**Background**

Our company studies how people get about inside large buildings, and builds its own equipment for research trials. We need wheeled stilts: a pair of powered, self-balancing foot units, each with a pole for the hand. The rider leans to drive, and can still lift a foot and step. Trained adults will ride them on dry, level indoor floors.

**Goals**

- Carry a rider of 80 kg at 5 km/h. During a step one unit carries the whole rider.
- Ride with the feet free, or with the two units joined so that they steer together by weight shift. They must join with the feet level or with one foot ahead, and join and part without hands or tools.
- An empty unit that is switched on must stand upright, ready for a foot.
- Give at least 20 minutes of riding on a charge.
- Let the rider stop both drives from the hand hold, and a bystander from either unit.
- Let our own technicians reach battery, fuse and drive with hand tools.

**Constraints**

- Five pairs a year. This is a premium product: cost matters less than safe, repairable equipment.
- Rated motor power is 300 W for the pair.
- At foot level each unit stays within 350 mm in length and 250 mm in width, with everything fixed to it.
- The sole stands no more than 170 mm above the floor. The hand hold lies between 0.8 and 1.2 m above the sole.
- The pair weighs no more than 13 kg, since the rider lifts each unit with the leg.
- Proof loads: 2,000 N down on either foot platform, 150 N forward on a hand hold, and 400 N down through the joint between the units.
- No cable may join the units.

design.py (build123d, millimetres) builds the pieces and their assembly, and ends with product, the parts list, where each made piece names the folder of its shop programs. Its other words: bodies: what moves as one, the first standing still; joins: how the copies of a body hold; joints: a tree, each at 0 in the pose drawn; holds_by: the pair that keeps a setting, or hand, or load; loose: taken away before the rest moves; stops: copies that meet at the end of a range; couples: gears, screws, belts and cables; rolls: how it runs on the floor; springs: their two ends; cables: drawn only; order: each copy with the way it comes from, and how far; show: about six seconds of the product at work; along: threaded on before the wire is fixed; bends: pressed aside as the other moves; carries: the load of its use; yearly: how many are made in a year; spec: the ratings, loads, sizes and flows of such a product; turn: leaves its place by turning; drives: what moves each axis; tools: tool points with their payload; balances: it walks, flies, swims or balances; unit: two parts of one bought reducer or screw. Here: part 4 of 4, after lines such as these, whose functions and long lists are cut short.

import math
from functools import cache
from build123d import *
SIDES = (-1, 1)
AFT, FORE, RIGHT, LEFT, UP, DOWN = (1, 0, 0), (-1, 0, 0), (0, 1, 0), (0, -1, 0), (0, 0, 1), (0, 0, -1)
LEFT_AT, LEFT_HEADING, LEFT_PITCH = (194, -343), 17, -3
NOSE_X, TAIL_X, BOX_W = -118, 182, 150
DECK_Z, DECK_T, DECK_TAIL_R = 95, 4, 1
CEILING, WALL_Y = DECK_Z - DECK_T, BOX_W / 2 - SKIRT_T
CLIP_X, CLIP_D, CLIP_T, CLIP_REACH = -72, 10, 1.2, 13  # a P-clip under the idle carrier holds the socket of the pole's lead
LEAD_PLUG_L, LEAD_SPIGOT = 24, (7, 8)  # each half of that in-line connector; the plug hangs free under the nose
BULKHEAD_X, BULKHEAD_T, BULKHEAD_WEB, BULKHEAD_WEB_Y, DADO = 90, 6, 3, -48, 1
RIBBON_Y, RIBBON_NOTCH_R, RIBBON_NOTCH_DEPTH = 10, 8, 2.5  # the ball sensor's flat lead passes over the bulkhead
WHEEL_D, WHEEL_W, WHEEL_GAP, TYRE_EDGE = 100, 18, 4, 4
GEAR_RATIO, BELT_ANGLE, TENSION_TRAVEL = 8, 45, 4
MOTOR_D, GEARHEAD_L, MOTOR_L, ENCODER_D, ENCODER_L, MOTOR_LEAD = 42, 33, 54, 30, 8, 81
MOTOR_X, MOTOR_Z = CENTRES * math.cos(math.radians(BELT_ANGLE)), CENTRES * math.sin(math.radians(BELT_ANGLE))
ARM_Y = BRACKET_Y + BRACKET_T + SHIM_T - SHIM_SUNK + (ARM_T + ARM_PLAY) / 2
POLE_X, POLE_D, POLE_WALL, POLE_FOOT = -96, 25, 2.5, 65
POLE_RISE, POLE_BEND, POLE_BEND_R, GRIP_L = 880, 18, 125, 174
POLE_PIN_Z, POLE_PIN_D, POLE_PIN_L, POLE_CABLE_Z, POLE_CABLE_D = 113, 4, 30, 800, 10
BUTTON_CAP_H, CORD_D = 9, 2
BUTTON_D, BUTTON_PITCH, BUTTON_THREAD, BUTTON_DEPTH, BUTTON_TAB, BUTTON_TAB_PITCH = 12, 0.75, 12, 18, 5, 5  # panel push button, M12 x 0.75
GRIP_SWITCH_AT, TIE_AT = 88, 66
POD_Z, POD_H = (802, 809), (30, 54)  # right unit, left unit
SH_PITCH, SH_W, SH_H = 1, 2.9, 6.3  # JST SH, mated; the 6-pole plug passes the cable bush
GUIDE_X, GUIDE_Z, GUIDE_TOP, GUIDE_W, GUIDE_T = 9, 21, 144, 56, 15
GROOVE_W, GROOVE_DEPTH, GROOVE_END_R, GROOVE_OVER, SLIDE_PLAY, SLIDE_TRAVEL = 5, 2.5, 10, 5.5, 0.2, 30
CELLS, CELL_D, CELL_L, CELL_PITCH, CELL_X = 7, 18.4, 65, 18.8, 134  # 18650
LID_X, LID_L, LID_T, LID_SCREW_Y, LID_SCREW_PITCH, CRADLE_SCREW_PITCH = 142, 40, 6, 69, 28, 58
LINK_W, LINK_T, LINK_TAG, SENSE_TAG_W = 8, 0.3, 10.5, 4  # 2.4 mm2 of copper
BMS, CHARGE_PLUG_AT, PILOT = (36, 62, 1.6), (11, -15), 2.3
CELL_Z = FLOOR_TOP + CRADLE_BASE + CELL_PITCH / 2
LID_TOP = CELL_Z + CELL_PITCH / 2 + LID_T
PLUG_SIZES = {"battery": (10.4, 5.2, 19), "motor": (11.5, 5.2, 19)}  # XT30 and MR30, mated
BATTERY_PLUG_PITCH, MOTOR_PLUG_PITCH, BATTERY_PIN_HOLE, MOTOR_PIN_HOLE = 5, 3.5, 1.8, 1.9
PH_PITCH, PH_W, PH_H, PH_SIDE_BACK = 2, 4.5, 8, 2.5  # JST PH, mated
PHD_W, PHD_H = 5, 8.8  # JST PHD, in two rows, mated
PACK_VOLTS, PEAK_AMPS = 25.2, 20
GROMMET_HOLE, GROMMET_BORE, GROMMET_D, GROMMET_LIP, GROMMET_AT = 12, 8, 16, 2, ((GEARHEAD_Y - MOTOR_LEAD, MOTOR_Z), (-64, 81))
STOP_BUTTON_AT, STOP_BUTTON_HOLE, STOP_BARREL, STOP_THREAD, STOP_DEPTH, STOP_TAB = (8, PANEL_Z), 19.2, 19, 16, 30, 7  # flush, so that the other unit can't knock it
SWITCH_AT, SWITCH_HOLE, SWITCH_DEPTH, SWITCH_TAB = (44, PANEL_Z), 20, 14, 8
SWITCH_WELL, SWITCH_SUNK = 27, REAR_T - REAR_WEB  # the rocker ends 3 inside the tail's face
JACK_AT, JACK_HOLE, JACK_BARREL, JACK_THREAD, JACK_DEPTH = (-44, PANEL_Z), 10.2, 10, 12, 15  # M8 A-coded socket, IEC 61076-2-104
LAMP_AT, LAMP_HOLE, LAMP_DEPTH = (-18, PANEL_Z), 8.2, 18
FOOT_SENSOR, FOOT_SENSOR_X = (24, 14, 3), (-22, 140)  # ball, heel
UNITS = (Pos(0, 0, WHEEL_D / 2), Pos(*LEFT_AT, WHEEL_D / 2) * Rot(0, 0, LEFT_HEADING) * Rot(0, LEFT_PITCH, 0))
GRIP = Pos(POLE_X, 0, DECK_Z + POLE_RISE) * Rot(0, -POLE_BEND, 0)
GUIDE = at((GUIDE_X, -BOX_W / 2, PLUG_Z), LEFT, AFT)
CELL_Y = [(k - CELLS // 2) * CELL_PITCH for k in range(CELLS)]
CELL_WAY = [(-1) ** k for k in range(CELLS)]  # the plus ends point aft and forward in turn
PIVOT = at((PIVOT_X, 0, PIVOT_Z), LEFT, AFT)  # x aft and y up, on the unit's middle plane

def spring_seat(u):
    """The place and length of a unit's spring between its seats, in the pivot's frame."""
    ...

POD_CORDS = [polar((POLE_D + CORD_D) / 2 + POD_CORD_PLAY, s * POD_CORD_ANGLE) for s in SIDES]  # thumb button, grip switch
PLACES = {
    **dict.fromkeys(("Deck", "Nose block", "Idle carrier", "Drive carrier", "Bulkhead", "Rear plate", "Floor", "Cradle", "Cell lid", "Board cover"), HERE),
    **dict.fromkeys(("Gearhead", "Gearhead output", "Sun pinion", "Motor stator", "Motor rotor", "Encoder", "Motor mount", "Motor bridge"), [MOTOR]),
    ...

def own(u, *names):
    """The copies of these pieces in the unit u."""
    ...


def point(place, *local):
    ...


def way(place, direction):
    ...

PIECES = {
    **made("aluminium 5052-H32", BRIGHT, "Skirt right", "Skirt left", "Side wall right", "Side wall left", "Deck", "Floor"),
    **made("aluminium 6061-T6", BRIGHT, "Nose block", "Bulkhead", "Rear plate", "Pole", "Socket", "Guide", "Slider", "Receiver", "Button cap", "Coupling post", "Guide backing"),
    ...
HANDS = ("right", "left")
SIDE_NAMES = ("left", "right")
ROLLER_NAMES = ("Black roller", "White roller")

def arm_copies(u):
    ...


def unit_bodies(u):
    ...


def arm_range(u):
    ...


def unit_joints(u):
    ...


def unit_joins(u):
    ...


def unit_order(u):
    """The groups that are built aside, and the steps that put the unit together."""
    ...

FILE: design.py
def lead(u, d, finish, *bends):
    """A cable along straight runs between the given points of the unit u, bent to three and a half diameters."""
    stations, radius = [Vector(p) for p in bends], 3.5 * d
    runs = [(b - a).normalized() for a, b in zip(stations, stations[1:])]
    through = [(stations[0], runs[0])]
    for corner, before, after in zip(stations[1:], runs, runs[1:]):
        setback = radius * math.tan(math.radians(before.get_angle(after)) / 2)
        for spot, run in ((corner - before * setback, before), (corner + after * setback, after)):
            if (spot - through[-1][0]).dot(run) > 0.5:
                through.append((spot, run))
    if (stations[-1] - through[-1][0]).dot(runs[-1]) <= 0.5:
        through.pop()
    through.append((stations[-1], runs[-1]))
    return {"d": d, "finish": finish, "through": [[f"{HANDS[u]} unit", point(UNITS[u], *spot), way(UNITS[u], run)] for spot, run in through]}


def unit_cables(u):
    mouth = lambda name, k=0, height=PH_H, along=0: (PLACES[name][k] * Pos(along, 0, height)).position
    aft_to = lambda p, x: (x, p.Y, p.Z)
    left_to = lambda p, y: (p.X, y, p.Z)
    phases = [mouth("Motor plug", height=PLUG_SIZES["motor"][2], along=k * MOTOR_PLUG_PITCH) for k in (-1, 0, 1)]
    plus, minus = (mouth("Battery plug", height=PLUG_SIZES["battery"][2], along=s * BATTERY_PLUG_PITCH / 2) for s in (1, -1))
    link_in, link_out = (mouth("Link plug", k, PHD_H) for k in (0, 1))
    ball, heel = (mouth("Foot plug", along=2 * s * PH_PITCH) for s in SIDES)
    lead_socket, lead_plug = (mouth("Lead plug", height=s * LEAD_PLUG_L) for s in SIDES)
    lamp, stop, switch = (mouth("Panel plug", along=2 * k * PH_PITCH) for k in (-1, 0, 1))
    encoder, pole, charge, radio = mouth("Encoder plug"), mouth("Pole plug"), mouth("Charge plug"), mouth("Radio plug", height=SH_H)
    (phase_y, phase_z), (link_y, link_z) = GROMMET_AT
    tag, pads, rear_end, front_end = CELL_Z + LINK_TAG, LID_TOP + BMS[2], CELL_X + CELL_L / 2, CELL_X - CELL_L / 2
    board_front, board_rear = LID_X - BMS[0] / 2, LID_X + BMS[0] / 2
    under_deck, clip_z = CEILING - 0.55, lead_plug.Z
    switch_y, switch_z, switch_x = *SWITCH_AT, TAIL_X - SWITCH_SUNK - SWITCH_DEPTH - SWITCH_TAB
    cables = [
        *[lead(u, 3, f"{colour} plastic", (MOTOR_X + MOTOR_D / 2 + 2, phase_y + y, phase_z + z), (x, phase_y + y, phase_z + z), aft_to(pin, x), pin)
          for colour, pin, x, (y, z) in zip(("yellow", "green", "blue"), phases, (137, 141, 145), ((1.6, -0.9), (0, 1.8), (-1.6, -0.9)))],
        lead(u, 3.5, "grey plastic", (MOTOR_X - MOTOR_D / 2 - 2, phase_y, MOTOR_Z), left_to(encoder, phase_y - 4), encoder),
        lead(u, 4, "grey plastic", link_out, left_to(link_out, -61.6), (34, -61.6, link_z), (52, link_y - 1.6, link_z), (127, link_y - 1.6, link_z), aft_to(link_in, 127), link_in),
        lead(u, 3, "black plastic", radio, (POLE_X, 0, POLE_CABLE_Z), (POLE_X, 0, 190), (POLE_X - 5, 0, 140), (POLE_X - 5, 0, clip_z),
             (POLE_X - 5, 28, clip_z), (CLIP_X, 28, clip_z), lead_plug),
        lead(u, 3, "black plastic", lead_socket, (CLIP_X, -58, clip_z), (-28, pole.Y, 23), (pole.X, pole.Y, 23), pole),
        # Two flat ribbons, taped under the deck
        lead(u, 1, "grey plastic", (FOOT_SENSOR_X[0] + FOOT_SENSOR[0] / 2, 0, under_deck), (BULKHEAD_X, RIBBON_Y, under_deck), (123, ball.Y, under_deck), aft_to(ball, 123), ball),
        lead(u, 1, "grey plastic", (FOOT_SENSOR_X[1] - FOOT_SENSOR[0] / 2, 0, under_deck), (123, 0, under_deck), (123, 0, 84), (123, heel.Y, 52), aft_to(heel, 123), heel),
        # The loops in these four let the rear plate come 60 aft before they are unplugged
        lead(u, 2, "green plastic", (TAIL_X - LAMP_DEPTH, *LAMP_AT), (151, *LAMP_AT), (151, LAMP_AT[0], 76), (126, LAMP_AT[0], 76), (126, lamp.Y, 76), aft_to(lamp, 126), lamp),
        lead(u, 2.5, "yellow plastic", (TAIL_X - STOP_DEPTH - STOP_TAB, *STOP_BUTTON_AT), (131, *STOP_BUTTON_AT), (131, STOP_BUTTON_AT[0], 80), (131, stop.Y, 80), aft_to(stop, 131), stop),
        lead(u, 2.5, "grey plastic", (switch_x, switch_y, switch_z - 3.5), (140, switch_y, switch_z - 3.5), (140, switch_y - 4, 78), (164, switch_y - 4, 80), (164, switch.Y + 4, 84),
             (126, switch.Y, 84), aft_to(switch, 126), switch),
        lead(u, 2.5, "black plastic", (TAIL_X - JACK_DEPTH, *JACK_AT), (156, *JACK_AT), (156, JACK_AT[0], 84), (charge.X, charge.Y, 84), charge),
        lead(u, 3, "red plastic", (LID_X + 4, BMS[1] / 2 - 1, pads + 1), (LID_X + 4, 58, pads + 3), aft_to(plus, LID_X + 3), plus),
        lead(u, 3, "black plastic", (LID_X - 6, BMS[1] / 2 - 1, pads + 1), (LID_X - 4, 54, pads + 2), aft_to(minus, LID_X - 6), minus),
        lead(u, 3, "red plastic", (rear_end, CELL_Y[-1], tag), (rear_end, CELL_Y[-1], 48), (158, 38, 46), (156, BMS[1] / 2 - 2, pads + 1)),
        lead(u, 3, "black plastic", (front_end, CELL_Y[0], tag + 0.5), (110, CELL_Y[0], tag + 2), (126, CELL_Y[0] + 4, pads + 3), (130, -BMS[1] / 2 + 2, pads + 1)),
    ]
    for y, aft in zip(CELL_Y[:-1], CELL_WAY):  # a sense wire from each link
        y += CELL_PITCH / 2
        end, edge = (rear_end, board_rear) if aft > 0 else (front_end, board_front)
        corner = (end - aft * 1, y, tag + 5) if aft > 0 else (end + 10, y, tag)
        cables.append(lead(u, 1, "white plastic", (end, y, tag), corner, (edge + aft * 3, y / 2, pads + 1.5), (edge - aft * 2, y / 2, pads + 0.4)))
    return cables


def cord(u, notch, plug, *spots):
    """A white cord that hangs through points of the unit u, and then runs down a notch of the pod to that plug of the radio board."""
    mouth, entry = (PLACES[plug][0] * Pos(0, 0, SH_H)).position, Vector(POLE_X, 0, POD_Z[u] + POD_H[u] / 2 + 6) + notch
    inside = lead(u, CORD_D, "white plastic", entry, (entry.X, mouth.Y, mouth.Z), mouth)
    spots = [Vector(p) for p in (*spots, entry)]
    runs = [(b - a).normalized() for a, b in zip(spots, spots[1:])]
    ways = [runs[0], *[(a + b).normalized() for a, b in zip(runs, runs[1:])]]
    return {**inside, "through": [[f"{HANDS[u]} unit", point(UNITS[u], *spot), way(UNITS[u], run)] for spot, run in zip(spots, ways)] + inside["through"]}


def on_grip(x, z, y=0):
    return point(GRIP, x, y, z)


TIE_X, TAB_Z = -POLE_D / 2 - CORD_D / 2, BUTTON_CAP_H - BUTTON_DEPTH - BUTTON_TAB
IN_CAP = ((BUTTON_TAB_PITCH / 2, TAB_Z), (3.6, -17), (4.3, -22), (2.3, -26.7), (-2.2, -28.6), (-6.8, -26.6), (-8.8, -21.6), (-8, -15), (-7.6, -8.5), (-7.1, -4), (-9.1, 0.6), (-13, 2.5), (-18.7, 1))  # x, z from the pole's tip
THUMB_CORDS = [cord(u, POD_CORDS[0], "Thumb plug", *[on_grip(x, GRIP_L + z) for x, z in IN_CAP], on_grip(-24, GRIP_L - 6), (-176, 0, 1060), (-177, 0, 930), (-172, 0, 822), (-156, 3, 740), (-135, 10, 698), (-108, 20, 706),
                    (-72, 24, 745), (-48, 20, 795), (-46, 10, top + 8), (-60, 1, top + 24), (-77, -5, top + 21)) for u, top in enumerate(z + h / 2 for z, h in zip(POD_Z, POD_H))]
GRIP_CORD = cord(0, POD_CORDS[1], "Grip plug", on_grip(-POLE_D / 2 - 9, GRIP_SWITCH_AT), (-155, 0, 1049), (-165, 0, 1023), (-161, 0, 999), (-151, 0, 992), (-142, 0, 1003), (-141, -13, 1026),
                 on_grip(-17, TIE_AT + 9, -15), on_grip(-16, TIE_AT + 12.5, -7), on_grip(TIE_X - 0.3, TIE_AT + 6, -0.6), on_grip(TIE_X, TIE_AT + 1), on_grip(TIE_X, TIE_AT - 6),
                 on_grip(-14, 44, 6), on_grip(-8, 24, 13.5), (POLE_X + 4, 14, 960), (POLE_X + 11, 9, 890))
RIGHT_GROUPS, RIGHT_STEPS = unit_order(0)
LEFT_GROUPS, LEFT_STEPS = unit_order(1)
BOTH = (0, 1)
TOP_SPEED = round(math.degrees(5e6 / 3600 / (WHEEL_D / 2)))  # 5 km/h, in degrees a second at the axle

product = {
    "name": "Wheeled stilts",
    "yearly": 5,  # pairs of a research prototype
    "balances": True,
    "pieces": PIECES,
    "bodies": {**unit_bodies(0), **unit_bodies(1), "coupling slider": ["Slider-1", "Gib-1", "Gib-2", "Coupling pin-1", "Plug-1", "Plug screw-1"]},
    "joins": [*unit_joins(0), *unit_joins(1), ["Coupling pin-1", "Slider-1", "press"], ["Grip switch-1", "Pole-1", "glue"], ["Cable tie-1", "Pole-1", "tie"]],
    "joints": [
        *unit_joints(0),
        {"name": "coupling", "type": "slide", "on": "right unit", "moves": "coupling slider", "at": point(UNITS[0] * GUIDE, 0, 0, GUIDE_T / 2), "axis": UP, "range": [0, SLIDE_TRAVEL], "holds_by": "load"},
        {"name": "step", "type": "turn-slide", "on": "right unit", "moves": "left unit", "at": point(UNITS[1], 0, 0, 0), "axis": UP, "range": {"slide": [0, 150], "turn": [-180, 180]}, "loose": True},
        *unit_joints(1),
    ],
    "stops": [{"joint": "coupling", "at": 0, "between": ["Slider-1", "Buffer-1"]}, {"joint": "coupling", "at": SLIDE_TRAVEL, "between": ["Slider-1", "Guide-1"]},
              *[{"joint": f"{HANDS[u]} unit {side} arm", "at": end, "between": [arm_copies(u)[k], stop]} for u in BOTH for k, side in enumerate(SIDE_NAMES)
                for end, stop in zip(arm_range(u), (own(u, "Stop screw")[k], *own(u, f"Arm bracket {side}")))]],
    "bends": [[own(u, "Arm buffer")[k], *own(u, f"Arm bracket {side}")] for u in BOTH for k, side in enumerate(SIDE_NAMES)],
    "couples": [couple for u, hand in enumerate(HANDS) for couple in (
        {"follows": f"{hand} gearhead", "drive": f"{hand} wheels", "between": own(u, "Motor pulley", "Axle pulley"), "belt": own(u, "Belt")[0]},
        {"follows": f"{hand} rotor", "drive": f"{hand} gearhead", "ratio": GEAR_RATIO, "between": own(u, "Sun pinion", "Gearhead output"), "unit": True})],
    "springs": [{"copy": f"Spring {hand}-{k + 1}", "from": [f"{hand} unit", point(seat, 0, 0, 0)], "to": [f"{hand} unit {SIDE_NAMES[k]} arm", point(seat, 0, 0, spring_seat(u)[1])]}
                for u, hand in enumerate(HANDS) for k, s in enumerate(SIDES) for seat in [UNITS[u] * PIVOT * Pos(0, 0, -s * ARM_Y) * spring_seat(u)[0]]],
    # The motor gives 0.22 N m at 5.9 A and 0.73 N m at 19.4 A; 16:1 at 86% makes 3 and 10 N m at the axle.
    # At 5 km/h the peak takes 16.7 V of back EMF and 7.6 V in winding, cells and leads, so the ride ends at 24.3 V.
    "drives": [{"joint": f"{hand} wheels", "by": own(u, "Motor stator", "Motor rotor"), "rated": 3, "peak": 10, "speed": TOP_SPEED} for u, hand in enumerate(HANDS)],
    "rolls": {"along": FORE, "wheels": [*[[f"{hand} wheels", *own(u, "Tyre")] for u, hand in enumerate(HANDS)],
                                        *[[f"{hand} unit {side} roller", f"{ROLLER_NAMES[u]}-{k + 1}"] for u, hand in enumerate(HANDS) for k, side in enumerate(SIDE_NAMES)]]},
    "tools": [{"on": own(u, "Deck")[0], "at": point(UNITS[u], 0, 0, DECK_Z), "payload_kg": 80} for u in BOTH],  # the rider's whole weight, over the axle, during a step
    "carries": [{"on": own(u, "Deck"), "newtons": 800} for u in BOTH],
    # Each unit has its own supply, and no cable joins them.
    # 25.2 V, 20 A peak: seven cells on copper strips, 30 A protection board, 1.5 mm2 silicone leads, battery plug, 20 A fuse and 24 V cut-off relay on the drive board, three half bridges.
    # Main switch: sunk in the tail; behind a 1 A fuse it feeds the regulators and the relay's coil, and charges the bus through 470 ohm (2.5 mm lead, panel plug). It carries no motor current.
    # While the unit runs, a transistor bridges the switch. The controller reads it, and if it opens makes a balanced stop and lets go once the foot is off.
    # The relay closes only on a charged bus and opens after the bridges have shut off; a bus that is full at switch-on shows a welded contact, and the unit won't arm.
    # Motor: from the half bridges, each with its own enable, through the MR30 plug and three 1.5 mm2 wires, 19.4 A peak. There is no holding brake.
    # It brakes into the battery with 6 A at most, which lifts a cell at the charge port's limit from 4.05 to 4.2 V, under the protection's 4.25; a suppressor clamps spikes.
    # 12 V, 0.1 A: a regulator on the drive board, for the stop loop and the ready lamp (2 mm lead). 5 V, 0.3 A: a second one, through the link lead to the sensor board and its beeper, the Hall sensors and the encoder (3.5 mm lead).
    # 3.3 V, 0.15 A: a regulator on the sensor board, for the controller, the inertial chip, the foot sensors (ribbons, foot plug, link lead) and the radio board (3 mm lead in the pole, parted under the nose).
    # Stop loop, 12 V, all wire: stop button (2.5 mm lead), link lead, pole lead, radio board and thumb button, all closed and in series.
    # It holds up a timer on the drive board, without software, that feeds the gate drivers and holds the relay on. Each controller reads its own loop, armed or not.
    # When the loop opens, the controller makes a balanced stop, and 2 s later the timer cuts the drive whatever the controller does.
    # The radios only carry data. Both units arm when each hears that the other's loop is closed; one that hears of a pressed button makes a balanced stop too, and cuts its own drive after 2 s.
    # Silence cuts nothing: each unit goes on balancing by its own sensors, warns after 0.2 s and makes a balanced stop after 0.5 s.
    # Balanced stop: the deck leans back until the unit stands, and it balances there, beeping, until the foot is off or a pressed button's 2 s are over.
    # Thumb buttons (latched in to ride) and grip switch: white cords, knotted inside the pods, each with its own plug on the radio board.
    # Battery, by its resting voltage: a warning at 25.0 V, and at 24.3 V a balanced stop and no more arming. The peak then sags a cell from 3.5 to 3.1 V; the protection opens at 2.5 V.
    # Ready lamp and beeper: the lamp is steady when armed; it flashes and the beeper sounds at the speed limit, at each warning and on a fault.
    # Charge socket: keyed for the unit's own 28.0 V, 2 A charger, through the charge plug to the protection board, which has a sense wire to each cell link.
    # That board is set to shut its charge port at 4.05 V a cell, whatever the charger, and to balance from 3.9 V. Over 28.4 V the unit won't arm.
    # Service: the rear plate comes off aft, and the fuse and the bay's plugs are reached through the tail; unplugged, the floor drops with the battery.
    # With the foot plug pulled in the open bay and the pole's lead parted under the nose, the pole with its socket and the shell lift off belt, motor and sensor board.
    "cables": [*unit_cables(0), *unit_cables(1), *THUMB_CORDS, GRIP_CORD],
    "order": [*RIGHT_GROUPS, *RIGHT_STEPS, *LEFT_GROUPS, {"group": "left unit", "steps": LEFT_STEPS}, {"put": ["@left unit"], "from": UP, "travel": 80}],
    "show": [{"move": {"step.slide": 60, "left unit left arm": arm_range(1)[0], "left unit right arm": arm_range(1)[0]}, "seconds": 0.7},
             {"move": {"step.turn": -LEFT_HEADING}, "seconds": 0.7},
             {"move": {"step.slide": 0, "left unit left arm": 0, "left unit right arm": 0}, "seconds": 0.7},
             {"move": {"roll": 600}, "seconds": 2.2}, {"move": {"roll": 0}, "seconds": 1.7}],
    "spec": {"grams": 10000, "volts": PACK_VOLTS, "watts": 300,
             # The deck's proof load; a hand on the grip, which tips unit and rider at about 115 N; the drive's peak torque; the rider on one roller; half of him on the coupling
             "loads": [{"on": "Deck-1", "newtons": 2000, "way": DOWN, "at": point(UNITS[0], 0, 0, DECK_Z)},
                       {"on": "Pole-1", "newtons": 150, "way": FORE, "at": point(UNITS[0] * GRIP, 0, 0, GRIP_L - 50)},
                       {"joint": "right wheels", "newton_metres": 10},
                       {"on": "Black roller-1", "newtons": 800, "way": UP},
                       {"on": "Plug-1", "newtons": 400, "way": DOWN}]},
}
